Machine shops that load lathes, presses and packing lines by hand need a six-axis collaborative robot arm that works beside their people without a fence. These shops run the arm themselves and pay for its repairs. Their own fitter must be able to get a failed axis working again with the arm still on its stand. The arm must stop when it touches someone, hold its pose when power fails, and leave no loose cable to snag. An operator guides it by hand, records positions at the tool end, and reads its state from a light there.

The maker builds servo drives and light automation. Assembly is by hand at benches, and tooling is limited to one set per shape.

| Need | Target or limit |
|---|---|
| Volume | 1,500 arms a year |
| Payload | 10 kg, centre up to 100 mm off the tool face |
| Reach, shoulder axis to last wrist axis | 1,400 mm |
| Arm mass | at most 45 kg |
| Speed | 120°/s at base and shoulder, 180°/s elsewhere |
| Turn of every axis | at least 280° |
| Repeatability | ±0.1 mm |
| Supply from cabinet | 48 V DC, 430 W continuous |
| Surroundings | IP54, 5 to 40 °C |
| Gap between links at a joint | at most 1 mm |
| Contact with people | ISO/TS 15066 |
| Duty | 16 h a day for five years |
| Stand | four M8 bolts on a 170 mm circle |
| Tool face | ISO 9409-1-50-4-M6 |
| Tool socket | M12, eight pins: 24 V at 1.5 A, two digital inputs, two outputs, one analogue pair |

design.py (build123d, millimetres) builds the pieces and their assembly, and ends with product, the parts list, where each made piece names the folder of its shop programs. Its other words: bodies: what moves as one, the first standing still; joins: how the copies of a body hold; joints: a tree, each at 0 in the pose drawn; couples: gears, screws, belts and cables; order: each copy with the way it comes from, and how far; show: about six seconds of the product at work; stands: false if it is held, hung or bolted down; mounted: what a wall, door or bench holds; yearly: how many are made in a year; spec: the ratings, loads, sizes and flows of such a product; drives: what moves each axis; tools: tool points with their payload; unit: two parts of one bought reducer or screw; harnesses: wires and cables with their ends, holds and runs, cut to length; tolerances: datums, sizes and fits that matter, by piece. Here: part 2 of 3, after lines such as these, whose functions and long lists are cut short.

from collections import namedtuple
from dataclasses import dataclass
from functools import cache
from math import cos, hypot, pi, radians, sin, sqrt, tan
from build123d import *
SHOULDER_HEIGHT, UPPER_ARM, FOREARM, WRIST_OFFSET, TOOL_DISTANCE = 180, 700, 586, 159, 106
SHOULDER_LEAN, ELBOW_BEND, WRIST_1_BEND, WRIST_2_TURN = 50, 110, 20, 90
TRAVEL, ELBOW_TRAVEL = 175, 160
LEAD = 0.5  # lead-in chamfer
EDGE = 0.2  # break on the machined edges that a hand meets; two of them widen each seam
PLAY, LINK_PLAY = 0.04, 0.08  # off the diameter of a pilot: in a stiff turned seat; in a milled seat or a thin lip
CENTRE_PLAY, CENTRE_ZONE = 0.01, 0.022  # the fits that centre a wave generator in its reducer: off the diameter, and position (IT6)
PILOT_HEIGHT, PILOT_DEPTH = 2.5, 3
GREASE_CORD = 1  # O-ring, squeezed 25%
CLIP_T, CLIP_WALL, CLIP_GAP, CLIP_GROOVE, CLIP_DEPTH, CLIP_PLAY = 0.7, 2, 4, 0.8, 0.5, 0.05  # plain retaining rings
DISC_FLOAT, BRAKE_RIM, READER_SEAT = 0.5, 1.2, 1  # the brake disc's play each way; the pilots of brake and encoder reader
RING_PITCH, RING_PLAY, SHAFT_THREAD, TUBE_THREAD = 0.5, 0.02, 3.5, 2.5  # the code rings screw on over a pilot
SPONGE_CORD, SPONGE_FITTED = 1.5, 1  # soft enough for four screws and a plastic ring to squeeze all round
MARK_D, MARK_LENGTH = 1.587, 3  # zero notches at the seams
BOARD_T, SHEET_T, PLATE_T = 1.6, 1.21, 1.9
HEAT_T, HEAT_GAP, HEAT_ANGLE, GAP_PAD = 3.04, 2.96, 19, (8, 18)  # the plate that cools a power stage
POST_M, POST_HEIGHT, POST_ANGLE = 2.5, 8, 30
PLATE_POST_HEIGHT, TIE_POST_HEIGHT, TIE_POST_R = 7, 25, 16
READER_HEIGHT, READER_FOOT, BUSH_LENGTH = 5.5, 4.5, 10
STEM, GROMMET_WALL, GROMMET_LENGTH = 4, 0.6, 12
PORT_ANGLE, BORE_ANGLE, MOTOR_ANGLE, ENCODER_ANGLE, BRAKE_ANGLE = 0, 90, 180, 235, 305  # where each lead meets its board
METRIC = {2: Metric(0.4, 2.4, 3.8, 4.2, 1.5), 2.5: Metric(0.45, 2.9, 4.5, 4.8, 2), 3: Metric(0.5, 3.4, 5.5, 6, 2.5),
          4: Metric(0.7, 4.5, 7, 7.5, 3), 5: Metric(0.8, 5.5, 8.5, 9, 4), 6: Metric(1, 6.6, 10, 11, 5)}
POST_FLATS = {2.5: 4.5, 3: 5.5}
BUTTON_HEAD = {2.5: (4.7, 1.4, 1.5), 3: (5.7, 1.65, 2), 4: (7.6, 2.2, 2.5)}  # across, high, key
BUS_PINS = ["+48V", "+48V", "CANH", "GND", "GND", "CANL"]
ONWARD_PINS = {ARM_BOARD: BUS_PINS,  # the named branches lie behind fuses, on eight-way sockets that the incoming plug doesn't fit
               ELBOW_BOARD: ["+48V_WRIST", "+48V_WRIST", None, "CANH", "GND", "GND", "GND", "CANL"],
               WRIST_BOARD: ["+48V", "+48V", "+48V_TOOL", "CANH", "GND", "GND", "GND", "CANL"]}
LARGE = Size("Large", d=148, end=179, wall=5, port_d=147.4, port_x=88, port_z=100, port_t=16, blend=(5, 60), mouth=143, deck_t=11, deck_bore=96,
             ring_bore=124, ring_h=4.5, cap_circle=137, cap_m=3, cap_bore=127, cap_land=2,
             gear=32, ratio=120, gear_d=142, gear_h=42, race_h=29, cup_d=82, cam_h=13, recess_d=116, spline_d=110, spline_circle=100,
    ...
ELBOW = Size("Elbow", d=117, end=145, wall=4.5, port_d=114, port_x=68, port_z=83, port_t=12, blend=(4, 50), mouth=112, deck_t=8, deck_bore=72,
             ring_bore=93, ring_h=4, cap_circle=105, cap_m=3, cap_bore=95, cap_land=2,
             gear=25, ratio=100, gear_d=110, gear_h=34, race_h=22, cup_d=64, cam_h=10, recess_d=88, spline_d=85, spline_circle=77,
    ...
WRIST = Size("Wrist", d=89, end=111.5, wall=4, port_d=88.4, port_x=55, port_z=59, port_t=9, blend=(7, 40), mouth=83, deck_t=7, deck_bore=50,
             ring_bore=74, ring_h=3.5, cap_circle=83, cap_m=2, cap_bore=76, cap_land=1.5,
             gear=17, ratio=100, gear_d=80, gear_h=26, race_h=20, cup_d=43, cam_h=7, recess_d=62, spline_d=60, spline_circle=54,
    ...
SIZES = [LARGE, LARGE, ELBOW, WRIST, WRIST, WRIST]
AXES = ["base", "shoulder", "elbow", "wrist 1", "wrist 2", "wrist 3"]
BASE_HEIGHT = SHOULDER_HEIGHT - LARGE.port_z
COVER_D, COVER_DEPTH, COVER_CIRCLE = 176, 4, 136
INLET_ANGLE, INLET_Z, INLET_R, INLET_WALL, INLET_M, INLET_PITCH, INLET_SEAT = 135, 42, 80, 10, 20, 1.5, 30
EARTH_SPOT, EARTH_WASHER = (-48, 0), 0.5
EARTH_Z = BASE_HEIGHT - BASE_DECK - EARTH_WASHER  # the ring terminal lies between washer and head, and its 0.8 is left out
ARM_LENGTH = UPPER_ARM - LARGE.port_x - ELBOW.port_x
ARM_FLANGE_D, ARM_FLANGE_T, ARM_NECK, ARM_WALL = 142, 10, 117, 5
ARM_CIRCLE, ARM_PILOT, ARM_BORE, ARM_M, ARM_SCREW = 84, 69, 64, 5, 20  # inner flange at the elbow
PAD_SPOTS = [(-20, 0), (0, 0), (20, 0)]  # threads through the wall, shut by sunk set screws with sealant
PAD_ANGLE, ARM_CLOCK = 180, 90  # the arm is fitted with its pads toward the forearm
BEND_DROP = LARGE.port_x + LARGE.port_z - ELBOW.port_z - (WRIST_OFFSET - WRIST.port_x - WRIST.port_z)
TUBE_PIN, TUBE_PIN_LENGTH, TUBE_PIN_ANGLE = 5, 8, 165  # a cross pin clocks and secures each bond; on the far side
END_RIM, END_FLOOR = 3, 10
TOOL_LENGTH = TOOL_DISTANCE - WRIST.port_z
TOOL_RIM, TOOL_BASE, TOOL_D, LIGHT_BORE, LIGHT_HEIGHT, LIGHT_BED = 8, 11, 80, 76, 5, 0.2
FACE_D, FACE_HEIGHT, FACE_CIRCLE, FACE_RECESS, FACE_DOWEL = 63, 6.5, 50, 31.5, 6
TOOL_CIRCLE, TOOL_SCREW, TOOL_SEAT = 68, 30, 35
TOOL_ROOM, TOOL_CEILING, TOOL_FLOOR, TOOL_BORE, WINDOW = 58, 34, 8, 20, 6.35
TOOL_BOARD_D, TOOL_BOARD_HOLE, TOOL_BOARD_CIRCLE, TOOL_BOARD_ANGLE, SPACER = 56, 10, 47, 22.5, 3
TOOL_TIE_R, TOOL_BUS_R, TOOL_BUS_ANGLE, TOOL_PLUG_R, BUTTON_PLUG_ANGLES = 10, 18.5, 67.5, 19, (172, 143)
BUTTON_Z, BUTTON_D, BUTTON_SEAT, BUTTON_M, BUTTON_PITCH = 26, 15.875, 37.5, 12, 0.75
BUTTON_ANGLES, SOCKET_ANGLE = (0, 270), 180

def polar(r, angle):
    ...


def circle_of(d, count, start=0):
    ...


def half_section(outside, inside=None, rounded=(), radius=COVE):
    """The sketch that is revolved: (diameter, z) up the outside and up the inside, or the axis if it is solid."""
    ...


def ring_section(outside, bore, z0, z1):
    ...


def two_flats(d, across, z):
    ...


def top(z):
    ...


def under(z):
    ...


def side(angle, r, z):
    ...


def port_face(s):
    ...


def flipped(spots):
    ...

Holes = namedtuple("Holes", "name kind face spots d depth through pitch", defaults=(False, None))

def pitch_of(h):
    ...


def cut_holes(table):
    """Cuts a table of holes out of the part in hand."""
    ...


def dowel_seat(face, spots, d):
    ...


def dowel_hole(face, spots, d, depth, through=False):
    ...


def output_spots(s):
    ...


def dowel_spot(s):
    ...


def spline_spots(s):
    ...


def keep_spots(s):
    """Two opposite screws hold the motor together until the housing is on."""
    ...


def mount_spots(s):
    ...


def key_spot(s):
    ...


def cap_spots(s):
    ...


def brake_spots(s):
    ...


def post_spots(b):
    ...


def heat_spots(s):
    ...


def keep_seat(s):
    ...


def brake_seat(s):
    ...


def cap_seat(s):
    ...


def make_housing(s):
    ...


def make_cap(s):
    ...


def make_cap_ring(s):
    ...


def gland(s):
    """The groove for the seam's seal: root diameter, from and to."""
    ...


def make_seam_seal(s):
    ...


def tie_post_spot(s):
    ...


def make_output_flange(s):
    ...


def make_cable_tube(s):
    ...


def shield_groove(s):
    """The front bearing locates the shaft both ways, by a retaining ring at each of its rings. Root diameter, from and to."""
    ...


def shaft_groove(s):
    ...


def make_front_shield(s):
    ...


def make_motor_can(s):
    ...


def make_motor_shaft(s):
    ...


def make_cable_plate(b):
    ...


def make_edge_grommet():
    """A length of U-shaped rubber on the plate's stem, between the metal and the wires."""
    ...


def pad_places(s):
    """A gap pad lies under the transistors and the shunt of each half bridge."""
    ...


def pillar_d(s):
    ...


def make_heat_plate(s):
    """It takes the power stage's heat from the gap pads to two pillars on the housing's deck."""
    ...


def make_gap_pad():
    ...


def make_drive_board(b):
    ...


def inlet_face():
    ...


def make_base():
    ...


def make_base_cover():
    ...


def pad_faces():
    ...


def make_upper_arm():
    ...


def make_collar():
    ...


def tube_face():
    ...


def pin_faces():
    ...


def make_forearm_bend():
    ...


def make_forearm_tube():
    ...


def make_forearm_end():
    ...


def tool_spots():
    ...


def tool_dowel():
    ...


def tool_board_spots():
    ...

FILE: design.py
def tool_base_outline():
    d, seat = WRIST.port_d, WRIST.pilot
    return ([(d - 2 * EDGE, 0), (d, EDGE), (d, TOOL_RIM - 1), (d - 2, TOOL_RIM), (TOOL_D, TOOL_RIM), (TOOL_D, TOOL_BASE)],
            [(seat + 1, 0), (seat, LEAD), (seat, PILOT_DEPTH), (TOOL_BORE + 1, PILOT_DEPTH), (TOOL_BORE, PILOT_DEPTH + LEAD), (TOOL_BORE, TOOL_FLOOR - LEAD),
             (TOOL_BORE + 1, TOOL_FLOOR), (seat, TOOL_FLOOR), (seat, TOOL_BASE - LEAD), (seat + 1, TOOL_BASE)])


def tool_base_holes():
    return [Holes("output screws", "tap", under(0), output_spots(WRIST), WRIST.m, 8), dowel_seat(under(0), dowel_spot(WRIST), WRIST.m),
            Holes("zero mark", "notch", under(0), [(WRIST.port_d / 2, 0)], MARK_D, MARK_LENGTH),
            Holes("flange screws", "tap", top(TOOL_BASE), tool_spots(), 3, 8), dowel_seat(top(TOOL_BASE), tool_dowel(), 3),
            Holes("board screws", "tap", top(TOOL_FLOOR), tool_board_spots(), POST_M, TOOL_FLOOR - PILOT_DEPTH, True)]


def make_tool_base():
    with BuildPart() as base:
        revolve(half_section(*tool_base_outline()), Axis.Z)
        cut_holes(tool_base_holes())
    return base.part


def tool_flange_outline():
    pilot, neck, z0, z1, z2, rim = WRIST.pilot - LINK_PLAY, LIGHT_BORE - 0.6, TOOL_BASE - 2, TOOL_BASE + LIGHT_HEIGHT, TOOL_LENGTH - FACE_HEIGHT, FACE_D - 0.02  # 63 h8
    return ([(pilot - 1, z0), (pilot, z0 + LEAD), (pilot, TOOL_BASE), (neck, TOOL_BASE), (neck, z1), (TOOL_D, z1), (TOOL_D, z2 - 1), (TOOL_D - 2, z2),
             (rim, z2), (rim, TOOL_LENGTH - LEAD), (rim - 1, TOOL_LENGTH)],
            [(TOOL_ROOM, z0), (TOOL_ROOM, TOOL_CEILING), (0, TOOL_CEILING), (0, z2), (FACE_RECESS, z2), (FACE_RECESS, TOOL_LENGTH - LEAD), (FACE_RECESS + 1, TOOL_LENGTH)])


def tool_flange_holes():
    face = top(TOOL_LENGTH)
    table = [Holes("tool screws", "tap", face, circle_of(FACE_CIRCLE, 4, 45), 6, 8), Holes("tool dowel", "ream", face, [(FACE_CIRCLE / 2, 0)], FACE_DOWEL, 7),
             Holes("screw heads", "notch", face, tool_spots(), 6.35, TOOL_LENGTH - TOOL_SEAT),
             Holes("flange screws", "drill", under(TOOL_BASE), tool_spots(), METRIC[3].clear, TOOL_SEAT - TOOL_BASE, True),
             dowel_hole(under(TOOL_BASE), flipped(tool_dowel()), 3, 6)]
    for angle in (*BUTTON_ANGLES, SOCKET_ANGLE):
        table += [Holes("bezel seat", "notch", side(angle, TOOL_D / 2, BUTTON_Z), [(0, 0)], BUTTON_D, TOOL_D / 2 - BUTTON_SEAT),
                  Holes("bezel thread", "tap", side(angle, BUTTON_SEAT, BUTTON_Z), [(0, 0)], BUTTON_M, 10, True, BUTTON_PITCH)]
    return table


def make_tool_flange():
    with BuildPart() as flange:
        revolve(half_section(*tool_flange_outline()), Axis.Z)
        with BuildSketch(top(TOOL_BASE + LIGHT_HEIGHT - 0.5)):  # a window for each lamp
            with PolarLocations(TOOL_CIRCLE / 2, 8):
                Rectangle(14, WINDOW)
        extrude(amount=-TOOL_BASE, mode=Mode.SUBTRACT)
        cut_holes(tool_flange_holes())
    return flange.part


def make_light_ring():
    """Lower than its groove, so that the flange clamps on metal; clear sealant beds both its faces."""
    height = LIGHT_HEIGHT - LIGHT_BED
    with BuildPart() as ring:
        revolve(half_section([(TOOL_D, 0), (TOOL_D - 0.2, height)], [(LIGHT_BORE - 0.2, 0), (LIGHT_BORE, height)]), Axis.Z)
    return ring.part


def make_tool_board():
    with BuildPart() as board:
        with BuildSketch():
            Circle(TOOL_BOARD_D / 2)
            Circle(TOOL_BOARD_HOLE / 2, mode=Mode.SUBTRACT)
            with Locations(*tool_board_spots()):
                Circle(1.35, mode=Mode.SUBTRACT)
            with PolarLocations(TOOL_TIE_R, 1, TOOL_BUS_ANGLE), Locations((0, -3), (0, 3)):  # for a cable tie
                Circle(1.5, mode=Mode.SUBTRACT)
        extrude(amount=BOARD_T)
    return board.part


# ---------------------------------------------------------------- bought units
# Each has its mounting faces and nominal sizes. The wave generator is oval and the splines are toothed, the wave spring is waved,
# the earth washer serrated, seals are squeezed flat, and lip seals and bushes are sold oversize for their press fit: all are drawn plain
def raceway(s, gap):
    """The parting between the two rings of the crossed roller bearing, over its rollers."""
    d, z = s.spline_d + 2 + gap, s.flange_t + s.race_h / 2 + 2
    return [(d, z - s.m), (d + 2 * s.m, z), (d, z + s.m), (d, s.flange_t + s.race_h)]


def make_flexspline(s):
    """The reducer's output: the hat-shaped flexspline on the outer ring of the crossed roller bearing."""
    z0, z1, bore = s.flange_t, s.flange_t + s.race_h, s.cup_d - 1.2
    with BuildPart() as hat:
        revolve(half_section([(s.gear_d, z0), (s.gear_d, z1 - LEAD), (s.gear_d - 1, z1), *raceway(s, 0.1)[::-1], (s.spline_d + 2.1, z0 + 2.6), (s.cup_d, z0 + 2.6), (s.cup_d, s.z_shield - 1)],
                             [(s.recess_d, z0), (s.recess_d, z0 + 2), (bore, z0 + 2), (bore, s.z_shield - 1)]), Axis.Z)
        revolve(ring_section(s.recess_d + 5.4, s.recess_d + 2.6, z0, z0 + 0.75 * GREASE_CORD), Axis.Z, mode=Mode.SUBTRACT)
        cut_holes([Holes("output screws", "drill", top(z1), output_spots(s), METRIC[s.m].clear, s.race_h), dowel_hole(under(z0), flipped(dowel_spot(s)), s.m, 8, True)])
    return hat.part


def spline_holes(s):
    return [Holes("spline screws", "tap", top(s.z_shield), spline_spots(s), s.m, 2 * s.m + 2, True)]


def make_circular_spline(s):
    """The reducer's fixed side, with the bearing's inner ring and rollers."""
    z0, d = s.flange_t + 4, s.spline_d - CENTRE_PLAY
    with BuildPart() as spline:
        revolve(half_section([(s.spline_d + 2, z0), *raceway(s, 0), (d, s.flange_t + s.race_h), (d, s.z_shield - 0.3), (d - 0.6, s.z_shield)],
                             [(s.cup_d + 3, z0), (s.cup_d + 3, s.z_cam - 1), (s.cup_d + 0.2, s.z_cam), (s.cup_d + 0.2, s.z_shield)]), Axis.Z)
        cut_holes(spline_holes(s))
    return spline.part


def make_wave_generator(s):
    d, z1 = s.cup_d - 1.4, s.z_cam + s.cam_h
    with BuildPart() as cam:
        revolve(half_section([(d, s.z_cam), (d, z1)]), Axis.Z)
        for z in (s.z_cam, z1 - 1.5):  # the thin bearing's ball track
            revolve(ring_section(0.95 * d, 0.78 * d, z, z + 1.5), Axis.Z, mode=Mode.SUBTRACT)
        extrude(two_flats(s.drive_d, s.flats, s.z_cam), amount=s.cam_h, mode=Mode.SUBTRACT)
    return cam.part


def make_stator(s):
    d, bore, stack, winding = s.stator
    z0, z1 = s.z_stack, s.z_stack + stack
    with BuildPart() as stator:
        revolve(half_section([(d - 5, z0 - winding), (d - 3, z0 - winding + 1), (d - 3, z0), (d, z0), (d, z1 - 0.4), (d - 0.8, z1), (d - 3, z1), (d - 3, s.z_winding)],
                             [(bore + 4, z0 - winding), (bore + 2, z0), (bore, z0), (bore, z1), (bore + 2, z1), (bore + 4, s.z_winding)]), Axis.Z)
    return stator.part


def make_ring(outside, bore, z0, z1, edge=0.3):
    with BuildPart() as ring:
        revolve(ring_section(outside, bore, z0, z1), Axis.Z)
        chamfer(ring.edges().filter_by(GeomType.CIRCLE), edge)
    return ring.part


def make_rotor(s):
    return make_ring(s.stator[1] - 1, s.rotor_seat, s.z_stack, s.z_stack + s.stator[2] + 1)


def ball_track(s, gap):
    _, bore, outside, width = s.bearing
    d = bore + 0.32 * (outside - bore) + gap
    return [(d, 0.3), (d, 0.3 * width), (d - 1, width / 2), (d, 0.7 * width), (d, width - 0.3)]


def make_inner_ring(s):
    _, bore, _, width = s.bearing
    track = ball_track(s, 0)
    with BuildPart() as ring:
        revolve(half_section([(track[0][0], 0), *track, (track[0][0], width)], [(bore + 0.6, 0), (bore, 0.3), (bore, width - 0.3), (bore + 0.6, width)]), Axis.Z)
    return ring.part


def make_outer_ring(s):
    _, bore, outside, width = s.bearing
    lip = outside - 0.32 * (outside - bore)
    with BuildPart() as ring:
        revolve(half_section([(outside - 0.6, 0), (outside, 0.3), (outside, width - 0.3), (outside - 0.6, width)],
                             [(lip, 0), (lip, 0.3), *ball_track(s, 0.1), (lip, width - 0.3), (lip, width)]), Axis.Z)
    return ring.part


def make_wave_spring(s):
    z = s.z_rear + s.bearing[3]
    return make_ring(s.bearing[2] - 1, s.bearing[2] - 5, z, z + 1)


def make_clip(outside):
    with BuildPart() as clip:
        with BuildSketch():
            Circle(outside / 2)
            Circle(outside / 2 - CLIP_WALL, mode=Mode.SUBTRACT)
            Rectangle(CLIP_GAP, outside, align=(Align.CENTER, Align.MIN), mode=Mode.SUBTRACT)
        extrude(amount=CLIP_T)
    return clip.part


def make_lip_seal(bore, d, width):
    """Its open side, which faces the grease, lies at z = 0."""
    with BuildPart() as seal:
        revolve(half_section([(d, 0), (d, width)], [(d - 2, 0), (d - 2, width - 1), (bore + 3.5, width - 1), (bore + 2, 0.5), (bore, 1), (bore, 1.5), (bore + 1.5, width)]), Axis.Z)
    return seal.part


def make_bush(s):
    """It runs dry, behind the inner seal, and only steadies the cable tube."""
    return make_ring(s.bush_d, s.tube[2], s.z_shaft_end - BUSH_LENGTH, s.z_shaft_end)


def brake_threads(s):
    return [Holes("posts", "tap", top(s.z_reader - READER_SEAT), post_spots(s.board), POST_M, 5, True)]


def make_brake(s):
    """Counter plate, armature and magnet body; springs clamp the disc when the coil is off."""
    d, height, circle, m, _ = s.brake
    bore, z = s.journal + 4, s.z_brake
    with BuildPart() as brake:
        revolve(half_section([(d, z), (d, z + 1.5), (d - 1, z + 1.5), (d - 1, z + 3.7), (d, z + 3.7), (d, s.z_reader)],
                             [(bore, z), (bore, z + 1.5), (circle - m - 1.5, z + 1.5), (circle - m - 1.5, z + 3.7), (bore, z + 3.7), (bore, s.z_reader)]), Axis.Z)
        with Locations(top(s.z_reader)), Locations(*brake_spots(s)):
            CounterBoreHole(METRIC[m].clear / 2, METRIC[m].sink / 2, s.z_reader - brake_seat(s))
        cut_holes([Holes("seats for the reader", "sink", top(s.z_reader), post_spots(s.board), READER_FOOT + PLAY, READER_SEAT), *brake_threads(s)])
    return brake.part


def make_brake_disc(s):
    """It floats on the shaft's flats, so that the armature clamps it against the counter plate."""
    hub, d, z = s.journal + 3, s.brake[2] - s.brake[3] - 2.5, s.z_brake
    with BuildPart() as disc:
        revolve(half_section([(hub, z + DISC_FLOAT), (hub, z + 1.6), (d, z + 1.6), (d, z + 3.6), (hub, z + 3.6), (hub, s.z_hub - DISC_FLOAT)]), Axis.Z)
        extrude(two_flats(s.drive_d, s.flats, z), amount=s.brake[1], mode=Mode.SUBTRACT)
    return disc.part


def make_motor_ring(s):
    """Each code ring screws on up to a shoulder, and has two holes for a pin spanner."""
    seat, z = s.encoder_seat, s.z_reader
    with BuildPart() as ring:
        revolve(half_section([(seat + 5, s.z_hub), (seat + 5, z + 0.5), (seat + 15, z + 0.5), (seat + 15, z + 3.5)],
                             [(seat, s.z_hub), (seat, z + 1.5), (seat + 6, z + 1.5), (seat + 6, z + 3.5)]), Axis.Z)
        cut_holes([Holes("spanner", "drill", top(z + 1.5), circle_of(seat + 2.5, 2), 1.5, 2)])
    return ring.part


def make_output_ring(s):
    seat, z, bore = s.encoder_seat, s.z_reader, s.tube[0] - 2 * s.tube[1]
    with BuildPart() as ring:
        revolve(half_section([(seat - 1, z - 1), (seat - 1, z + 2), (seat + 5, z + 2), (seat + 5, z + 3.5)],
                             [(s.tube[2], z - 1), (s.tube[2], s.z_tube_end), (bore, s.z_tube_end), (bore + 1, z + 3.5)]), Axis.Z)
        cut_holes([Holes("spanner", "drill", top(z + 3.5), circle_of(s.tube[2] + 2.5, 2), 1.2, 1.2)])
    return ring.part


def reader_mouth(s):
    return s.board.post_r + 3, s.z_reader + READER_HEIGHT + 2.2


def make_encoder_reader(s):
    z = s.z_reader + READER_HEIGHT
    with BuildPart() as reader:
        revolve(ring_section(2 * s.board.post_r + 7, s.tube[2] + 2, z - 1.5, z), Axis.Z)
        with Locations(top(z)), Locations(*post_spots(s.board)):
            Cylinder(READER_FOOT / 2, READER_HEIGHT + READER_SEAT, align=(Align.CENTER, Align.CENTER, Align.MAX))
            Hole(1.35)
        with Locations(side(ENCODER_ANGLE, *reader_mouth(s))):  # JST GH, six ways
            Box(4.4, 10.8, 4.1, align=(Align.CENTER, Align.CENTER, Align.MAX))
            Box(3.2, 8.8, 3, align=(Align.CENTER, Align.CENTER, Align.MAX), mode=Mode.SUBTRACT)
    return reader.part


def make_o_ring(bore, cord):
    with BuildPart() as ring:
        Torus((bore + cord) / 2, cord / 2)
    return ring.part


@cache
def make_screw(m, length, button=False):
    """ISO 4762, or ISO 7380 with a button head."""
    d, height, key = BUTTON_HEAD[m] if button else (METRIC[m].head, m, METRIC[m].key)
    head = [(d, 0.15 * height), (0.9 * d, 0.4 * height), (0.7 * d, 0.75 * height), (0.45 * d, height)] if button else [(d, 0.9 * m), (0.9 * d, m)]
    with BuildPart() as screw:
        revolve(half_section([(0.77 * m, -length), (m, 0.12 * m - length), (m, 0), (d, 0), *head]), Axis.Z)
        with BuildSketch(top(height)):
            RegularPolygon(key / 2, 6, major_radius=False)
        extrude(amount=-0.55 * height, mode=Mode.SUBTRACT)
    return screw.part


def make_set_screw(m, length):
    with BuildPart() as screw:
        revolve(half_section([(0.77 * m, -length), (m, 0.12 * m - length), (m, 0)]), Axis.Z)
        with BuildSketch():
            RegularPolygon(m / 4, 6, major_radius=False)
        extrude(amount=-m / 2, mode=Mode.SUBTRACT)
    return screw.part


def make_dowel(d, length):
    with BuildPart() as dowel:
        Cylinder(d / 2, length, align=(Align.CENTER, Align.CENTER, Align.MIN))
        chamfer(dowel.edges().filter_by(GeomType.CIRCLE), d / 10)
    return dowel.part


def make_post(m, height, stud):
    with BuildPart() as post:
        with BuildSketch():
            RegularPolygon(POST_FLATS[m] / 2, 6, major_radius=False)
        extrude(amount=height)
        Cylinder(m / 2, stud, align=(Align.CENTER, Align.CENTER, Align.MAX))
        with Locations(top(height)):
            Hole(m / 2, 6)
    return post.part


def make_button():
    with BuildPart() as button:
        revolve(half_section([(9, -13), (9, -10), (BUTTON_M, -10), (BUTTON_M, 0), (14.5, 0), (14.5, 0.8), (13, 1.6), (10, 1.6), (10, 0.6), (9, 0.6), (9, 1.8)]), Axis.Z)
    return button.part


def make_tool_socket():
    """IEC 61076-2-101 M12, A-coded, eight ways."""
    with BuildPart() as socket:
        revolve(half_section([(9, -12), (9, -10), (BUTTON_M, -10), (BUTTON_M, 0), (15, 0), (15, 9), (11, 9), (11, 1), (8, 1), (8, 8)]), Axis.Z)
        with Locations(top(8)), Locations((0, 0), *circle_of(5.5, 7)):
            Hole(0.45, 5)
    return socket.part


def make_base_socket():
    """M23, six ways and earth."""
    with BuildPart() as socket:
        revolve(half_section([(16, -15), (16, -INLET_WALL), (INLET_M, -INLET_WALL), (INLET_M, 0), (26, 0), (26, 10), (23, 10), (23, 21), (19, 21), (19, 8)]), Axis.Z)
        with Locations(top(8)), Locations((0, 0), *circle_of(10, 6)):
            Cylinder(1, 9, align=(Align.CENTER, Align.CENTER, Align.MIN))
    return socket.part


# ---------------------------------------------------------------- where everything stands
def turn(angle):
    return Rot(0, 0, angle)


def chain():
    """For each joint, the frame of its housing and the frame of its output."""
    large_port, wrist_port = port_face(LARGE).location, port_face(WRIST).location
    out_1 = Pos(0, 0, BASE_HEIGHT)
    case_1 = out_1 * turn(-90)
    out_2 = case_1 * large_port
    case_2 = out_2 * turn(-SHOULDER_LEAN)
    case_3 = case_2 * Pos(UPPER_ARM, 0, LARGE.port_z - ELBOW.port_z) * turn(180)
    out_3 = case_3 * turn(ELBOW_BEND - 180)
    case_4 = out_3 * Pos(FOREARM, 0, WRIST.port_z - BEND_DROP) * Rot(0, 180, 0)
    out_4 = case_4 * turn(WRIST_1_BEND)
    case_5 = out_4 * wrist_port.inverse()
    out_5 = case_5 * turn(WRIST_2_TURN)
    case_6 = out_5 * wrist_port.inverse()
    return [case_1, case_2, case_3, case_4, case_5, case_6], [out_1, out_2, out_3, out_4, out_5, case_6 * turn(-90)]


CASE, OUTPUT = chain()
ARM_AT = CASE[1] * port_face(LARGE).location
ARM_DOWEL_SPOT = [polar(ARM_CIRCLE / 2, ELBOW.dowel_angle)]
PAD_AT = [ARM_AT * turn(ARM_CLOCK) * face.location for face in pad_faces()]
ARM_HEAD_AT = CASE[2] * port_face(ELBOW).location
TUBE_AT = OUTPUT[2] * tube_face().location
PIN_AT = [TUBE_AT * face.location for face in pin_faces()]
END_AT = CASE[3] * port_face(WRIST).location
FLIP = Rot(180, 0, 0)
TOOL_AT = OUTPUT[5] * FLIP
TOOL_BOARD_Z = TOOL_FLOOR + SPACER


def at(spots, z):
    return [Pos(x, y, z) for x, y in spots]


def made(folder, material, finish):
    return {"folder": folder.lower().replace(" ", "_"), "material": material, "finish": finish}


def bought(name, material, finish, grams, **more):
    return {"bought": name, "material": material, "finish": finish, "grams": grams, **more}


def thread(male, d, pitch, start, finish):
    return {"male": male, "d": d, "pitch": pitch, "from": list(start), "to": list(finish)}


def tapped(table):
    return [thread(False, h.d, pitch_of(h), h.face.from_local_coords((x, y, 0)), h.face.from_local_coords((x, y, -h.depth))) for h in table for x, y in h.spots]


def post_entry(m, height, stud):
    threads = [thread(True, m, METRIC[m].pitch, (0, 0, 0), (0, 0, -stud)), thread(False, m, METRIC[m].pitch, (0, 0, height), (0, 0, height - 6))]
    return bought(f"hexagon spacer M{m} x {height}, male-female, stud {stud}", "brass", "nickel", round(0.15 * height, 1), threads=threads)


WHITE, WHITE_PLASTIC, ORANGE, GREY = "#f2f2f0 paint", "#f2f2f0 plastic", "#f8552c plastic", "#b4b6b8 plastic"
CAST, BAR, SHEET = "aluminium A356", "aluminium 6061-T6", "aluminium 5052-H32"  # the foundry treats castings to T6 before machining

# rides: on the joint's housing ("case"), its "output" or its "rotor"
Item = namedtuple("Item", "piece rides entry build places")


@cache
def kit(s):
    """The parts list of one joint."""
    b, items = s.board, {}
    reducer = f"strain wave reducer, hat type with crossed roller bearing, size {s.gear}, {s.ratio}:1, {s.torque[3]} N m peak"
    motor = f"frameless brushless motor {s.stator[0]} x {s.stator[2]}, 48 V, {s.torque[0]} N m at {s.amps} A rms, {s.speed * s.ratio // 6} rpm"
    brake = f"spring-applied hollow brake {s.brake[0]} mm, {s.torque[1]} N m, lifts at 48 V and holds at 24 V"
    encoder = f"dual absolute magnetic encoder, 17 and 19 bit, {s.tube[2]} mm bore, 3.3 V"
    bearing = {"bought": f"BEARING {s.bearing[0]}"} if s is not LARGE else bought("deep-groove ball bearing 6906-2Z, 30 x 47 x 9", "steel", "steel", 24)
    journals = [Pos(0, 0, s.z_front), Pos(0, 0, s.z_rear)]

    def put(role, rides, entry, build, places=(Pos(),), family=s.name):
        items[role] = Item(f"{family} {role}".strip().capitalize(), rides, entry, build, places)

    def part(role, rides, material, finish, build, z=0, family=s.name):
        put(role, rides, made(f"{family} {role}", material, finish), build, [Pos(0, 0, z)], family)

    def screws(role, rides, m, length, places, button=False, family=s.name):
        put(role, rides, {"bought": f"ISO{7380 if button else 4762} M{m}x{length}"}, lambda _: make_screw(m, length, button), places, family)

    def o_ring(role, rides, bore, cord, z):
        put(role, rides, {"bought": f"ORING {bore:g}x{cord}"}, lambda _: make_o_ring(bore, cord), [Pos(0, 0, z)])

    def lip_seal(role, rides, sizes, place):
        put(role, rides, bought("radial shaft seal {} x {} x {}, NBR".format(*sizes), "rubber NBR", "black rubber", sizes[2]), lambda _: make_lip_seal(*sizes), [place])

    def clip(role, rides, fits, outside, z):
        entry = bought(f"plain flat-wire retaining ring for a {fits}, {CLIP_T} x {CLIP_WALL}", "spring steel", "steel", round(outside / 32, 1), flexible=True)
        put(role, rides, entry, lambda _: make_clip(outside), [Pos(0, 0, z)])

    def posts(role, height, stud, places):
        put(role, "case", post_entry(POST_M, height, stud), lambda _: make_post(POST_M, height, stud), places, "")

    part("housing", "case", CAST, WHITE, make_housing)
    part("cap", "case", "PC-ABS", WHITE_PLASTIC, make_cap, s.end)
    part("cap ring", "case", "PC-ABS", ORANGE, make_cap_ring, s.end)
    part("seam seal", "output", "rubber NBR", "black rubber", make_seam_seal, gland(s)[1])
    part("output flange", "output", BAR, "aluminium", make_output_flange)
    part("cable tube", "output", "stainless steel 304", "stainless steel", make_cable_tube)
    part("front shield", "case", *((BAR, "aluminium") if s is WRIST else ("steel C45", "steel")), make_front_shield)  # its threads bear the joint's whole moment
    part("motor can", "case", BAR, "aluminium", make_motor_can)
    part("motor shaft", "rotor", "alloy steel 42CrMo4", "steel", make_motor_shaft)
    part("drive board", "case", "FR4", "green", lambda _: make_drive_board(b), s.z_board, b.name)
    part("cable plate", "case", SHEET, "aluminium", lambda _: make_cable_plate(b), s.z_plate, "Wrist" if s is WRIST else "Arm")
    put("edge grommet", "case", bought("edge grommet strip for 2 mm sheet", "rubber NBR", "black rubber", 0.1), lambda _: make_edge_grommet(), [Pos(0, b.tie_r + 1.8, s.z_plate)], "")
    put("flexspline", "output", bought(reducer, "steel", "steel", s.grams["flexspline"]), make_flexspline)
    put("circular spline", "case", bought(reducer, "steel", "steel", s.grams["spline"], threads=tapped(spline_holes(s))), make_circular_spline)
    put("wave generator", "rotor", bought(reducer, "steel", "steel", s.grams["cam"]), make_wave_generator)
    put("stator", "case", bought(motor, "steel", "copper", s.grams["stator"]), make_stator)
    put("rotor", "rotor", bought(motor, "steel", "blackened steel", s.grams["rotor"]), make_rotor)
    put("bearing inner", "rotor", bearing, make_inner_ring, journals)
    put("bearing outer", "case", bearing, make_outer_ring, journals)
    put("wave spring", "case", bought(f"wave spring washer for a {s.bearing[2]} mm bearing, 2.5 free, 1 fitted", "spring steel", "steel", s.m / 3), make_wave_spring)
    clip("bearing clip", "case", f"{s.bearing[2]} mm bore", shield_groove(s)[0], s.z_can)
    clip("shaft clip", "rotor", f"{s.journal} mm shaft", shaft_groove(s)[0] + 2 * CLIP_WALL, s.z_front - CLIP_T)
    lip_seal("lip seal", "case", (s.journal, *s.seal), Pos(0, 0, s.z_shield))
    lip_seal("inner seal", "output", s.inner_seal, Pos(0, 0, s.z_inner_seal + s.inner_seal[2]) * FLIP)
    put("bush", "rotor", bought(f"plain bearing bush {s.tube[2]} x {s.bush_d:g} x {BUSH_LENGTH}, PTFE-lined", "bronze", "bronze", s.grams["bush"]), make_bush)
    put("brake", "case", bought(brake, "steel", "blackened steel", s.grams["brake"], threads=tapped(brake_threads(s))), make_brake)
    put("brake disc", "rotor", bought(brake, "steel", "steel", s.grams["disc"]), make_brake_disc)
    for ring, rides, d, z, length, build in (("motor", "rotor", s.encoder_seat, s.z_shaft_end, SHAFT_THREAD, make_motor_ring),
                                             ("output", "output", s.tube[2], s.z_tube_end, TUBE_THREAD, make_output_ring)):
        threads = [thread(False, d, RING_PITCH, (0, 0, z - length + RING_PITCH), (0, 0, z))]
        put(f"{ring} code ring", rides, bought(f"{encoder}, {ring} ring on a threaded hub", "steel", "blackened steel", s.grams[f"{ring}_ring"], threads=threads), build)
    put("encoder reader", "case", bought(encoder + ", reader", "FR4", "black plastic", s.grams["reader"]), make_encoder_reader)
    put("output dowel", "output", {"bought": f"ISO2338 {s.m}x{4 * s.m}"}, lambda _: make_dowel(s.m, 4 * s.m), at(dowel_spot(s), -s.m - 2))
    put("can dowel", "case", {"bought": "ISO2338 3x10"}, lambda _: make_dowel(3, 10), at(key_spot(s), s.z_deck - 5), "")
    o_ring("grease seal", "output", s.recess_d + 3, GREASE_CORD, s.flange_t + 0.375 * GREASE_CORD)
    put("cap seal", "case", bought(f"closed-cell EPDM foam cord {SPONGE_CORD} mm, joined to a ring of {s.cap_bore} bore", "foam", "black rubber", 0.3),
        lambda _: make_o_ring(s.cap_bore, SPONGE_CORD), [Pos(0, 0, s.end - s.rebate_depth + SPONGE_FITTED / 2)])
    screws("output screw", "output", s.m, s.lengths[0], at(output_spots(s), s.flange_t + s.race_h))
    screws("spline screw", "case", s.m, s.lengths[1], at(spline_spots(s), s.z_shield + 2 * s.m))
    screws("can screw", "case", s.m, s.lengths[2], at(keep_spots(s), keep_seat(s)))
    screws("housing screw", "case", s.m, s.lengths[3], at(mount_spots(s), s.z_deck + s.deck_t))
    screws("brake screw", "case", *s.brake[3:], at(brake_spots(s), brake_seat(s)))
    screws("cap screw", "case", s.cap_m, 2 * s.cap_m + 2, at(cap_spots(s), s.end + cap_seat(s)), s is not WRIST)
    screws("plate screw", "case", POST_M, 6, at(post_spots(b), s.z_plate + PLATE_T), True, "")
    posts("board post", POST_HEIGHT, 10, at(post_spots(b), s.z_board - POST_HEIGHT))
    posts("plate post", PLATE_POST_HEIGHT, 6, at(post_spots(b), s.z_board + BOARD_T))
    posts("tie post", POST_HEIGHT, 6, at([s.tie_spot], s.z_deck + s.deck_t))
    if s is not WRIST:  # a wrist's board loses 1.5 W, which its own faces give off
        pillar = round(s.z_heat - s.z_deck - s.deck_t)
        part("heat plate", "case", SHEET, "aluminium", make_heat_plate, s.z_heat)
        put("heat pillar", "case", bought(f"aluminium spacer 3.2 x {pillar_d(s)} x {pillar}", BAR, "aluminium", 7 if s is LARGE else 4),
            lambda _: make_ring(pillar_d(s), 3.2, 0, pillar), at(heat_spots(s), s.z_deck + s.deck_t))
        put("gap pad", "case", bought("soft thermal gap pad {} x {} x 3, 5 W/m K".format(*GAP_PAD), "silicone", "grey rubber", 1.3), lambda _: make_gap_pad(), pad_places(s), "")
        screws("pillar screw", "case", 3, pillar + 10, at(heat_spots(s), s.z_heat + HEAT_T), True)
    return items


def fitted(piece):
    """Every copy of a joint's piece, in its place, from the base outward."""
    uses = [(j, item) for j, s in enumerate(SIZES) for item in kit(s).values() if item.piece == piece]
    shape = uses[0][1].build(SIZES[uses[0][0]])
    return [(OUTPUT if item.rides == "output" else CASE)[j] * place * shape for j, item in uses for place in item.places]


def copies(j, role):
    """The names of the copies that have this role in joint j."""
    item = kit(SIZES[j])[role]
    before = sum(len(kit(s)[role].places) for s in SIZES[:j] if role in kit(s) and kit(s)[role].piece == item.piece)
    return [f"{item.piece}-{before + k + 1}" for k in range(len(item.places))]


def one(j, role):
    return copies(j, role)[0]


def numbered(piece, count, first=1):
    return [f"{piece}-{first + k}" for k in range(count)]


if __name__ == "__main__":
    assembly = Compound(children=[
        Pos() * make_base(),  # Base-1
        Pos(0, 0, COVER_DEPTH - SHEET_T) * make_base_cover(),  # Base cover-1
        *[place * FLIP * make_screw(3, 8, True) for place in at(circle_of(COVER_CIRCLE, 4), COVER_DEPTH - SHEET_T)],  # Cover screw
        inlet_face().location * make_base_socket(),  # Base socket-1

        Pos(*EARTH_SPOT, EARTH_Z) * make_ring(8, 4.3, 0, EARTH_WASHER, 0.1),  # Earth washer-1
        Pos(*EARTH_SPOT, EARTH_Z) * FLIP * make_screw(4, 8, True),  # Earth screw-1
        *[OUTPUT[j] * Pos(*tie_post_spot(SIZES[j]), -PILOT_HEIGHT) * FLIP * make_post(3, TIE_POST_HEIGHT, 5) for j in (0, 2)],  # Long tie post
        ARM_AT * turn(ARM_CLOCK) * make_upper_arm(),  # Upper arm-1
        *[pad * place * make_set_screw(4, 5) for pad in PAD_AT for place in at(PAD_SPOTS, -1)],  # Pad screw
        ARM_AT * make_collar(),  # Collar-1
        *[ARM_AT * place * make_screw(ARM_M, ARM_SCREW) for place in at(output_spots(LARGE), ARM_FLANGE_T)],  # Arm screw
        *[ARM_HEAD_AT * place * make_screw(ARM_M, ARM_SCREW) for place in at(circle_of(ARM_CIRCLE, ELBOW.count), ARM_FLANGE_T)],  # Arm screw
        ARM_AT * at(dowel_spot(LARGE), -7)[0] * make_dowel(ARM_M, 14),  # Arm dowel-1
        ARM_HEAD_AT * at(ARM_DOWEL_SPOT, -7)[0] * make_dowel(ARM_M, 14),  # Arm dowel-2
        OUTPUT[2] * make_forearm_bend(),  # Forearm bend-1
        TUBE_AT * make_forearm_tube(),  # Forearm tube-1
        *[place * Pos(0, 0, -TUBE_PIN_LENGTH - 0.1) * make_dowel(TUBE_PIN, TUBE_PIN_LENGTH) for place in PIN_AT],  # Tube pin
        END_AT * make_forearm_end(),  # Forearm end-1
        *[END_AT * place * make_screw(WRIST.m, 16) for place in at(output_spots(WRIST), END_FLOOR)],  # Forearm screw
        END_AT * at(dowel_spot(WRIST), -5)[0] * make_dowel(3, 10),  # Small dowel-1
        TOOL_AT * at(tool_dowel(), TOOL_BASE - 5)[0] * make_dowel(3, 10),  # Small dowel-2
        TOOL_AT * make_tool_base(),  # Tool base-1
        TOOL_AT * make_tool_flange(),  # Tool flange-1
        TOOL_AT * Pos(0, 0, TOOL_BASE + LIGHT_BED / 2) * make_light_ring(),  # Light ring-1
        TOOL_AT * Pos(0, 0, TOOL_BOARD_Z) * make_tool_board(),  # Tool board-1
        *[TOOL_AT * place * make_ring(5, 2.7, 0, SPACER) for place in at(tool_board_spots(), TOOL_FLOOR)],  # Board spacer
        *[TOOL_AT * place * make_screw(POST_M, 8, True) for place in at(tool_board_spots(), TOOL_BOARD_Z + BOARD_T)],  # Board screw
        *[TOOL_AT * place * make_screw(3, TOOL_SCREW) for place in at(tool_spots(), TOOL_SEAT)],  # Flange screw
        *[TOOL_AT * side(angle, BUTTON_SEAT, BUTTON_Z).location * make_button() for angle in BUTTON_ANGLES],  # Button
        TOOL_AT * side(SOCKET_ANGLE, BUTTON_SEAT, BUTTON_Z).location * make_tool_socket(),  # Tool socket-1
        *fitted("Large housing"),  # Large housing
        *fitted("Large cap"),  # Large cap
        *fitted("Large cap ring"),  # Large cap ring
        *fitted("Large output flange"),  # Large output flange
        *fitted("Large cable tube"),  # Large cable tube
        *fitted("Large front shield"),  # Large front shield
        *fitted("Large motor can"),  # Large motor can
        *fitted("Large motor shaft"),  # Large motor shaft
        *fitted("Large flexspline"),  # Large flexspline
        *fitted("Large circular spline"),  # Large circular spline
        *fitted("Large wave generator"),  # Large wave generator
        *fitted("Large stator"),  # Large stator
        *fitted("Large rotor"),  # Large rotor
        *fitted("Large bearing inner"),  # Large bearing inner
        *fitted("Large bearing outer"),  # Large bearing outer
        *fitted("Large wave spring"),  # Large wave spring
        *fitted("Large lip seal"),  # Large lip seal
        *fitted("Large inner seal"),  # Large inner seal
        *fitted("Large bearing clip"),  # Large bearing clip
        *fitted("Large shaft clip"),  # Large shaft clip
        *fitted("Large bush"),  # Large bush
        *fitted("Large brake"),  # Large brake
        *fitted("Large brake disc"),  # Large brake disc
        *fitted("Large motor code ring"),  # Large motor code ring
        *fitted("Large output code ring"),  # Large output code ring
        *fitted("Large encoder reader"),  # Large encoder reader
        *fitted("Large output dowel"),  # Large output dowel
        *fitted("Large seam seal"),  # Large seam seal
        *fitted("Large grease seal"),  # Large grease seal
        *fitted("Large cap seal"),  # Large cap seal
        *fitted("Large output screw"),  # Large output screw
        *fitted("Large spline screw"),  # Large spline screw
        *fitted("Large can screw"),  # Large can screw
        *fitted("Large housing screw"),  # Large housing screw
        *fitted("Large brake screw"),  # Large brake screw
        *fitted("Large heat plate"),  # Large heat plate
        *fitted("Large heat pillar"),  # Large heat pillar
        *fitted("Large pillar screw"),  # Large pillar screw
        *fitted("Large cap screw"),  # Large cap screw
        *fitted("Elbow housing"),  # Elbow housing
        *fitted("Elbow cap"),  # Elbow cap
        *fitted("Elbow cap ring"),  # Elbow cap ring
        *fitted("Elbow output flange"),  # Elbow output flange
        *fitted("Elbow cable tube"),  # Elbow cable tube
        *fitted("Elbow front shield"),  # Elbow front shield
        *fitted("Elbow motor can"),  # Elbow motor can
        *fitted("Elbow motor shaft"),  # Elbow motor shaft
        *fitted("Elbow flexspline"),  # Elbow flexspline
        *fitted("Elbow circular spline"),  # Elbow circular spline
        *fitted("Elbow wave generator"),  # Elbow wave generator
        *fitted("Elbow stator"),  # Elbow stator
        *fitted("Elbow rotor"),  # Elbow rotor
        *fitted("Elbow bearing inner"),  # Elbow bearing inner
        *fitted("Elbow bearing outer"),  # Elbow bearing outer
        *fitted("Elbow wave spring"),  # Elbow wave spring
        *fitted("Elbow lip seal"),  # Elbow lip seal
        *fitted("Elbow inner seal"),  # Elbow inner seal
        *fitted("Elbow bearing clip"),  # Elbow bearing clip
        *fitted("Elbow shaft clip"),  # Elbow shaft clip
        *fitted("Elbow bush"),  # Elbow bush
        *fitted("Elbow brake"),  # Elbow brake
        *fitted("Elbow brake disc"),  # Elbow brake disc
        *fitted("Elbow motor code ring"),  # Elbow motor code ring
        *fitted("Elbow output code ring"),  # Elbow output code ring
        *fitted("Elbow encoder reader"),  # Elbow encoder reader
        *fitted("Elbow output dowel"),  # Elbow output dowel
        *fitted("Elbow seam seal"),  # Elbow seam seal
        *fitted("Elbow grease seal"),  # Elbow grease seal
        *fitted("Elbow cap seal"),  # Elbow cap seal
        *fitted("Elbow output screw"),  # Elbow output screw
        *fitted("Elbow spline screw"),  # Elbow spline screw
        *fitted("Elbow can screw"),  # Elbow can screw
        *fitted("Elbow housing screw"),  # Elbow housing screw
        *fitted("Elbow brake screw"),  # Elbow brake screw
        *fitted("Elbow heat plate"),  # Elbow heat plate
        *fitted("Elbow heat pillar"),  # Elbow heat pillar
        *fitted("Elbow pillar screw"),  # Elbow pillar screw
        *fitted("Elbow cap screw"),  # Elbow cap screw
        *fitted("Wrist housing"),  # Wrist housing
        *fitted("Wrist cap"),  # Wrist cap
        *fitted("Wrist cap ring"),  # Wrist cap ring
        *fitted("Wrist output flange"),  # Wrist output flange
        *fitted("Wrist cable tube"),  # Wrist cable tube
        *fitted("Wrist front shield"),  # Wrist front shield
        *fitted("Wrist motor can"),  # Wrist motor can
        *fitted("Wrist motor shaft"),  # Wrist motor shaft
        *fitted("Wrist drive board"),  # Wrist drive board
        *fitted("Wrist cable plate"),  # Wrist cable plate
        *fitted("Wrist flexspline"),  # Wrist flexspline
        *fitted("Wrist circular spline"),  # Wrist circular spline
        *fitted("Wrist wave generator"),  # Wrist wave generator
        *fitted("Wrist stator"),  # Wrist stator
        *fitted("Wrist rotor"),  # Wrist rotor
        *fitted("Wrist bearing inner"),  # Wrist bearing inner
        *fitted("Wrist bearing outer"),  # Wrist bearing outer
        *fitted("Wrist wave spring"),  # Wrist wave spring
        *fitted("Wrist lip seal"),  # Wrist lip seal
        *fitted("Wrist inner seal"),  # Wrist inner seal
        *fitted("Wrist bearing clip"),  # Wrist bearing clip
        *fitted("Wrist shaft clip"),  # Wrist shaft clip
        *fitted("Wrist bush"),  # Wrist bush
        *fitted("Wrist brake"),  # Wrist brake
        *fitted("Wrist brake disc"),  # Wrist brake disc
        *fitted("Wrist motor code ring"),  # Wrist motor code ring
        *fitted("Wrist output code ring"),  # Wrist output code ring
        *fitted("Wrist encoder reader"),  # Wrist encoder reader
        *fitted("Wrist output dowel"),  # Wrist output dowel
        *fitted("Wrist seam seal"),  # Wrist seam seal
        *fitted("Wrist grease seal"),  # Wrist grease seal
        *fitted("Wrist cap seal"),  # Wrist cap seal
        *fitted("Wrist output screw"),  # Wrist output screw
        *fitted("Wrist spline screw"),  # Wrist spline screw
        *fitted("Wrist can screw"),  # Wrist can screw
        *fitted("Wrist housing screw"),  # Wrist housing screw
        *fitted("Wrist brake screw"),  # Wrist brake screw
        *fitted("Wrist cap screw"),  # Wrist cap screw
        *fitted("Arm drive board"),  # Arm drive board
        *fitted("Elbow drive board"),  # Elbow drive board
        *fitted("Gap pad"),  # Gap pad
        *fitted("Arm cable plate"),  # Arm cable plate
        *fitted("Edge grommet"),  # Edge grommet
        *fitted("Can dowel"),  # Can dowel
        *fitted("Plate screw"),  # Plate screw
        *fitted("Board post"),  # Board post
        *fitted("Plate post"),  # Plate post
        *fitted("Tie post"),  # Tie post
    ])


# ---------------------------------------------------------------- bodies, joints and joins
LINKS = ["base", "shoulder", "upper arm", "forearm", "wrist 1 body", "wrist 2 body", "tool end"]
CASE_LINK, OUTPUT_LINK = [1, 2, 2, 3, 4, 5], [0, 1, 3, 4, 5, 6]
NEIGHBOUR = ["Base-1", one(0, "housing"), "Forearm bend-1", one(4, "housing"), one(5, "housing"), "Tool base-1"]
COOLED = [j for j, s in enumerate(SIZES) if "heat plate" in kit(s)]
MIDDLE = [0, SHOULDER_LEAN, -ELBOW_BEND, -WRIST_1_BEND, -WRIST_2_TURN, 0]


def point(frame, x=0, y=0, z=0):
    return [round(v, 3) for v in (frame * Pos(x, y, z)).position]


def way(frame, x=0, y=0, z=1):
    return [round(v, 6) for v in ((frame * Pos(x, y, z)).position - frame.position).normalized()]


def bodies():
    found = {link: [] for link in LINKS}
    found["base"] += ["Base-1", "Base cover-1", "Base socket-1", "Earth washer-1", "Earth screw-1", "Long tie post-1", *numbered("Cover screw", 4)]
    found["upper arm"] += ["Upper arm-1", "Collar-1", *numbered("Arm screw", 24), *numbered("Arm dowel", 2), *numbered("Pad screw", 6)]
    found["forearm"] += ["Forearm bend-1", "Forearm tube-1", "Forearm end-1", "Small dowel-1", "Long tie post-2", *numbered("Tube pin", 2), *numbered("Forearm screw", WRIST.count)]
    found["tool end"] += ["Tool base-1", "Tool flange-1", "Light ring-1", "Tool board-1", "Tool socket-1", "Small dowel-2", *numbered("Button", 2),
                          *numbered("Board spacer", 4), *numbered("Board screw", 4), *numbered("Flange screw", 8)]
    for j, s in enumerate(SIZES):
        body = {"case": LINKS[CASE_LINK[j]], "output": LINKS[OUTPUT_LINK[j]], "rotor": f"{AXES[j]} rotor"}
        for role, item in kit(s).items():
            found.setdefault(body[item.rides], []).extend(copies(j, role))
    return found


def joints():
    found = []
    for j, name in enumerate(AXES):
        hinge, travel = {"type": "hinge", "at": point(CASE[j]), "axis": way(CASE[j])}, ELBOW_TRAVEL if name == "elbow" else TRAVEL
        found.append({"name": name, "on": LINKS[j], "moves": LINKS[j + 1], "range": [MIDDLE[j] - travel, MIDDLE[j] + travel], **hinge})
        found.append({"name": f"{name} rotor", "on": LINKS[CASE_LINK[j]], "moves": f"{name} rotor", **hinge})
    return found


def joins():
    """Besides these, every screw, post and code ring goes in with thread locker, and liquid gasket seals each circular spline on its shield
    and the bolted faces of base cover, upper arm and forearm. The bonded forearm, with the first wrist housing on it, is one spare part.
    The cap screws have a dry nylon patch instead, since thread locker cracks PC-ABS."""
    found = [["Forearm tube-1", "Forearm bend-1", "glue"], ["Forearm tube-1", "Forearm end-1", "glue"],  # 1.3 MPa in shear at the elbow's peak
             ["Tube pin-1", "Forearm bend-1", "press"], ["Tube pin-2", "Forearm end-1", "press"],
             ["Light ring-1", "Tool base-1", "glue"],  # sealant on both faces, which parts from the flange for service
             ["Small dowel-1", one(3, "housing"), "press"], ["Small dowel-2", "Tool base-1", "press"],
             ["Arm dowel-1", one(1, "housing"), "press"], ["Arm dowel-2", one(2, "housing"), "press"],
             *[[pad, one(j, "heat plate"), "glue"] for j in COOLED for pad in copies(j, "gap pad")]]
    for j in range(6):
        found += [[copy, one(j, seat), how] for role, seat, how in [
            ("stator", "motor can", "glue"), ("rotor", "motor shaft", "glue"), ("wave generator", "motor shaft", "glue"), ("inner seal", "output flange", "press"),
            ("edge grommet", "cable plate", "glue"), ("cable tube", "output flange", "glue"), ("bush", "motor shaft", "press"),
            ("bearing inner", "motor shaft", "press"), ("lip seal", "front shield", "press"), ("can dowel", "motor can", "press")] for copy in copies(j, role)]
        found.append([one(j, "output dowel"), NEIGHBOUR[j], "press"])
    return found


def tolerances():
    """The pilots and bearing seats that centre each motor shaft in its reducer."""
    def centred(face, bore, *seats):
        """The datums are the seating face and the pilot bore; places are (diameter, z)."""
        datums = [[d / 2, 0, z] for d, z in (face, bore)]
        return {"datums": datums, "features": [{"at": datums[1], "size": "H6"}, *[{"at": [d / 2, 0, z], "size": size, "position": CENTRE_ZONE} for d, z, size in seats]]}

    found = {}
    for s in (LARGE, ELBOW, WRIST):
        _, _, seat, width = s.bearing
        found[f"{s.name} front shield"] = centred((seat, s.z_shield), (s.spline_d, s.z_shield - 1), (seat, s.z_front + width / 2, "H7"), (s.can_lip - CENTRE_PLAY, s.z_can - 1, "h6"))
        found[f"{s.name} motor can"] = centred((s.can_circle, s.z_can), (s.can_lip, s.z_can - 1), (seat, s.z_rear + width / 2, "H7"))
    return found


# ---------------------------------------------------------------- order of assembly
def step(names, frame=None, travel=0):
    """Puts copies in along the frame's z: from above if the travel is positive, else from below."""
    names = [names] if isinstance(names, str) else names
    return {"put": names, "from": way(frame, z=travel), "travel": abs(travel)} if travel else {"put": names}


def fit(j, roles, travel=0):
    return step([name for role in roles.split(", ") for name in copies(j, role)], CASE[j], travel)


def group(name, steps):
    return {"group": name, "steps": steps}


def cartridge(j):
    """Joint j's cartridge, built and run in on the bench."""
    name, frame, far = AXES[j], CASE[j], SIZES[j].end
    front, rear = zip(copies(j, "bearing inner"), copies(j, "bearing outer"))
    return [group(f"{name} shaft", [fit(j, "motor shaft"), fit(j, "rotor", far), step(list(rear), frame, 50), fit(j, "bush", 20)]),
            group(f"{name} shield", [fit(j, "front shield"), step(list(front), frame, 20), fit(j, "bearing clip", 10), step(f"@{name} shaft", frame, 60),
                                     fit(j, "shaft clip", -50), fit(j, "lip seal", -50)]),
            group(f"{name} can", [fit(j, "motor can"), fit(j, "wave spring", -far), fit(j, "stator", -far), fit(j, "can dowel", 20)]),
            # The seam seal is stretched over the rim, and the grease seal is stuck in the reducer's groove with grease
            group(f"{name} flange", [fit(j, "output flange"), fit(j, "inner seal", 20), fit(j, "cable tube", 30), fit(j, "seam seal", -20), fit(j, "grease seal", far)]),
            group(f"{name} plate", [fit(j, "cable plate"), step(one(j, "edge grommet"), frame * side(180, 0, 0).location, 6)]),
            group(f"{name} cartridge", [
                fit(j, "circular spline, flexspline, wave generator"), step(f"@{name} shield", frame, 50), fit(j, "spline screw", far),
                step(f"@{name} can", frame, far), fit(j, "can screw", 90), step(f"@{name} flange", frame, -far),
                fit(j, "brake, brake disc", 50), fit(j, "brake screw", 40), fit(j, "motor code ring", 30), fit(j, "output code ring", 20),
                fit(j, "encoder reader", 20), fit(j, "board post", 20)])]


def bolt_on(j):
    return [fit(j, "output dowel", 20), step(f"@{AXES[j]} cartridge", CASE[j], 40), fit(j, "output screw", SIZES[j].end)]


def order():
    steps = [s for j in range(6) for s in cartridge(j)]
    steps += [
        group("upper arm", [fit(2, "housing"), step("Arm dowel-2", ARM_HEAD_AT, 20), step("@arm tube", ARM_HEAD_AT, 30),
                            step(numbered("Arm screw", 12, 13), ARM_HEAD_AT, ARM_LENGTH + 20)]),
        group("forearm head", [fit(3, "housing"), step("Small dowel-1", END_AT, 20), step("Forearm end-1", END_AT, 20), step(numbered("Forearm screw", WRIST.count), END_AT, 50)]),
        group("forearm", [step("Forearm bend-1"), step("Forearm tube-1", TUBE_AT, 50), step("@forearm head", TUBE_AT, 50),
                          *[step(pin, place, 15) for pin, place in zip(numbered("Tube pin", 2), PIN_AT)], *bolt_on(2)]),
        group("wrist 1", [fit(4, "housing"), *bolt_on(3)]), group("wrist 2", [fit(5, "housing"), *bolt_on(4)]), group("wrist 3", [step("Tool base-1"), *bolt_on(5)]),
        group("tool flange", [step("Tool flange-1"), *[step(name, TOOL_AT * side(angle, 0, 0).location, 30)
                                                       for name, angle in zip(["Button-1", "Button-2", "Tool socket-1"], [*BUTTON_ANGLES, SOCKET_ANGLE])]])]
    steps.insert(0, group("arm tube", [step("Upper arm-1"), step(numbered("Pad screw", 6), PAD_AT[0], 15), step("Collar-1", ARM_AT, ARM_LENGTH + 10)]))
    for axis, j, post in (("base", 0, "Long tie post-1"), ("elbow", 2, "Long tie post-2")):
        next(g for g in steps if g["group"] == f"{axis} flange")["steps"].append(step(post, CASE[j], -20))
    steps += [step("Base-1"), step("Base socket-1", inlet_face().location, 40), step("Earth washer-1", Pos(), -80), step("Earth screw-1", Pos(), -80)]
    for j in (0, 1):
        steps += [*bolt_on(j), fit(j, "housing", LARGE.end), fit(j, "housing screw", LARGE.end)]
    steps += [step("Arm dowel-1", ARM_AT, 20), step("@upper arm", ARM_AT, 30),
              {**step(numbered("Arm screw", 12), ARM_AT, 30), "aside": {"Collar-1": [450 * v for v in way(ARM_AT)]}}]
    for j, name in ((2, "forearm"), (3, "wrist 1"), (4, "wrist 2"), (5, "wrist 3")):
        steps += [step(f"@{name}", CASE[j], -SIZES[j].end), fit(j, "housing screw", SIZES[j].end)]
    for j in COOLED:
        steps += [fit(j, "heat pillar", 60), fit(j, "heat plate", 40), fit(j, "pillar screw", 60), fit(j, "gap pad", 30)]
    for j in range(6):
        steps += [fit(j, "tie post", 60), fit(j, "drive board", 40), fit(j, "plate post", 30), step(f"@{AXES[j]} plate", CASE[j], 30), fit(j, "plate screw", 30)]
    steps += [step(numbered("Board spacer", 4), TOOL_AT, 20), step("Tool board-1", TOOL_AT, 20), step(numbered("Board screw", 4), TOOL_AT, 20),
              step("Small dowel-2", TOOL_AT, 20), step("Light ring-1", TOOL_AT, 20), step("@tool flange", TOOL_AT, 40), step(numbered("Flange screw", 8), TOOL_AT, 50),
              step("Base cover-1", Pos(), -20), step(numbered("Cover screw", 4), Pos(), -20)]
    for j in range(6):
        steps += [fit(j, "cap seal", 20), fit(j, "cap", 20), fit(j, "cap ring", 20), fit(j, "cap screw", 20)]
    return steps


# ---------------------------------------------------------------- wiring
# +48V, 9 A without end and 21 A while speeding up, to which the controller holds the sum of all axes: from the control cabinet's slow
#     10 A fuse, through the base socket, and on from board to board with the CAN pair. Where the wire gets thinner there is a slow fuse:
#     8 A on the elbow's board for forearm and wrist (+48V_WRIST), 1.6 A on the last wrist board for the tool (+48V_TOOL).
# An emergency stop is of category 1: the drives halt the arm and close the brakes, and then the cabinet's contactors cut the rail.
#     If the rail fails first, each board drops its brake at once, against a clamp diode, in about 0.02 s.
# +12V and +3V3, 1 A each: stepped down on each drive board for its gate drivers, processor and encoders.
# +24V, 1.5 A, +5V, 1 A and +3V3: made on the tool board for the tool socket (measured and fused), the lamps and its processor.
# Each motor (20, 20, 13 and three times 3.2 A rms in a phase; 28, 19 and 6.6 A for seconds, watched by I2t): three half bridges on its
#     joint's board, J3, by the motor's own leads. At top speed each winding makes about 37 V peak between two phases.
# Each brake (48 V; 0.25, 0.2 or 0.125 A to lift, half of it to hold): a 0.5 A fuse and two switches in series, J5, by the brake's own leads.
# Each pair of encoders: SPI on J4, by a six-way lead. Phase currents, supply voltage and heat are sensed on the board.
# The drag and record buttons: inputs J3 and J4 of the tool board; the tool socket: its J2.
# Earth: from the base socket to a screw in the base; a serrated washer bites through the paint.
# Each trunk is threaded as its links go together, and a unit's own leads go in with it; a harness's "after" is when it is complete
FREE = {  # free lengths between ends and ties
    "motor": {LARGE: 64, ELBOW: 57, WRIST: 50}, "brake": {LARGE: 33, ELBOW: 31, WRIST: 33}, "encoder": {LARGE: 32, ELBOW: 20, WRIST: 22},
    "port": {LARGE: 42, ELBOW: 31, WRIST: 23}, "bore": {LARGE: 13, ELBOW: 13, WRIST: 8.8},
    "trunks": [216, 250, 620, 570, 158, 158, 137], "inlet": 55, "earth": 55, "elbow tube": 181, "tool": 6.3, "button": 85, "tool socket": 80}
MOTOR_WIRE = {LARGE: "AWG12", ELBOW: "AWG16", WRIST: "AWG22"}
COLOURS = ["white", "brown", "green", "yellow", "grey", "pink", "blue", "red"]

# One end of a trunk: its plug, the nets on its pins, its ties, and its way from the plug outward
Tail = namedtuple("Tail", "end pins holds run")


def radial(frame, angle, *places):
    """Points (radius, z) in the half plane at this angle."""
    return [point(frame, *polar(r, angle), z) for r, z in places]


def tie(copy, frame, angle, place, heading, **more):
    return {"tie": copy, **more, "at": radial(frame, angle, place)[0], "along": way(frame, *polar(heading[0], angle), heading[1])}


def plug(j, ref):
    return {"board": one(j, "drive board"), "ref": ref}


def bore_tail(j):
    """From the board, under the cable plate and down the cable tube, in which the wires twist."""
    s, b, frame = SIZES[j], SIZES[j].board, CASE[j]
    z, early = s.z_plate - GROMMET_WALL - (1.6 if s is WRIST else 2.3), copies(j, "plate post")[-1]  # plugged and tied before the plate is screwed down
    return Tail({**plug(j, "J2"), "after": early}, ONWARD_PINS[b], {"plate": tie(one(j, "cable plate"), frame, BORE_ANGLE, (b.tie_r, z), (-1, 0), after=early)},
                [FREE["bore"][s], "plate", *radial(frame, BORE_ANGLE, (0.3 * b.tie_r, z - 0.3 * b.tie_r), (0, s.z_tube_end), (0, 4))])


def port_tail(j, to_axis=True):
    """From the board, down through its notch, past the tie post on the deck and out by the side port."""
    s, b, frame = SIZES[j], SIZES[j].board, CASE[j]
    deck, between = s.z_deck + s.deck_t, s.room + s.m + 1.5
    onward = [(between, s.z_deck), (between + 2, s.port_z + 4)] if to_axis else [(s.port_x + 12, deck)]
    return Tail(plug(j, "J1"), BUS_PINS, {f"post {j + 1}": tie(one(j, "tie post"), frame, PORT_ANGLE, (s.tie_spot[0], deck + 6.5), (1, -0.8), after=one(j, "tie post"))},
                [FREE["port"][s], *radial(frame, PORT_ANGLE, (b.notch_r + 4, s.z_board)), f"post {j + 1}",
                 *radial(frame, PORT_ANGLE, (s.room + 1, deck + 3), *onward)])


def trunk(k, name, after, start, finish, gauge, amps, supply="+48V"):
    """48 V and the twisted CAN pair, from one board to the next. The plugs' housings go on once the wires are threaded."""
    back = [item for item in finish.run[::-1] if not isinstance(item, (int, float))]
    back.insert(back.index(*finish.holds) + 1, finish.run[0])
    run = list(start.run)
    run.insert(run.index(list(start.holds)[-1]) + 1, FREE["trunks"][k])
    wires = []
    for net, colour in (("+48V", "red"), ("GND", "black"), ("CANH", "yellow"), ("CANL", "green")):
        names = [supply if net == "+48V" else net, net]
        pairs = list(zip(*[[pin for pin, on in enumerate(tail.pins, 1) if on == called] for tail, called in zip((start, finish), names)]))
        size, load = ("AWG26", 0.05) if "CAN" in net else (gauge, amps / len(pairs))
        wires += [[">".join(dict.fromkeys(names)), f"from.{a}", f"to.{b}", f"{size} PTFE flex {colour}", load] for a, b in pairs]
    via = ["from", *run, *back, "to"]
    stops = [i for i, item in enumerate(via) if isinstance(item, str)]
    # Through a joint the wires lie loose and slack in a braid, so that each twists by itself and none rubs on the tube; elsewhere they are twisted
    loose = lambda ends: "plate" in ends and not {"from", "to"} & ends
    runs = [{"via": via[a:b + 1], "cover": "braid" if loose({via[a], via[b]}) else "twisted"} for a, b in zip(stops, stops[1:])]
    return {"name": name, "after": after, "ends": {"from": {**start.end, "fitted_in_place": True}, "to": {**finish.end, "fitted_in_place": True}},
            "holds": start.holds | finish.holds, "runs": runs, "wires": wires}
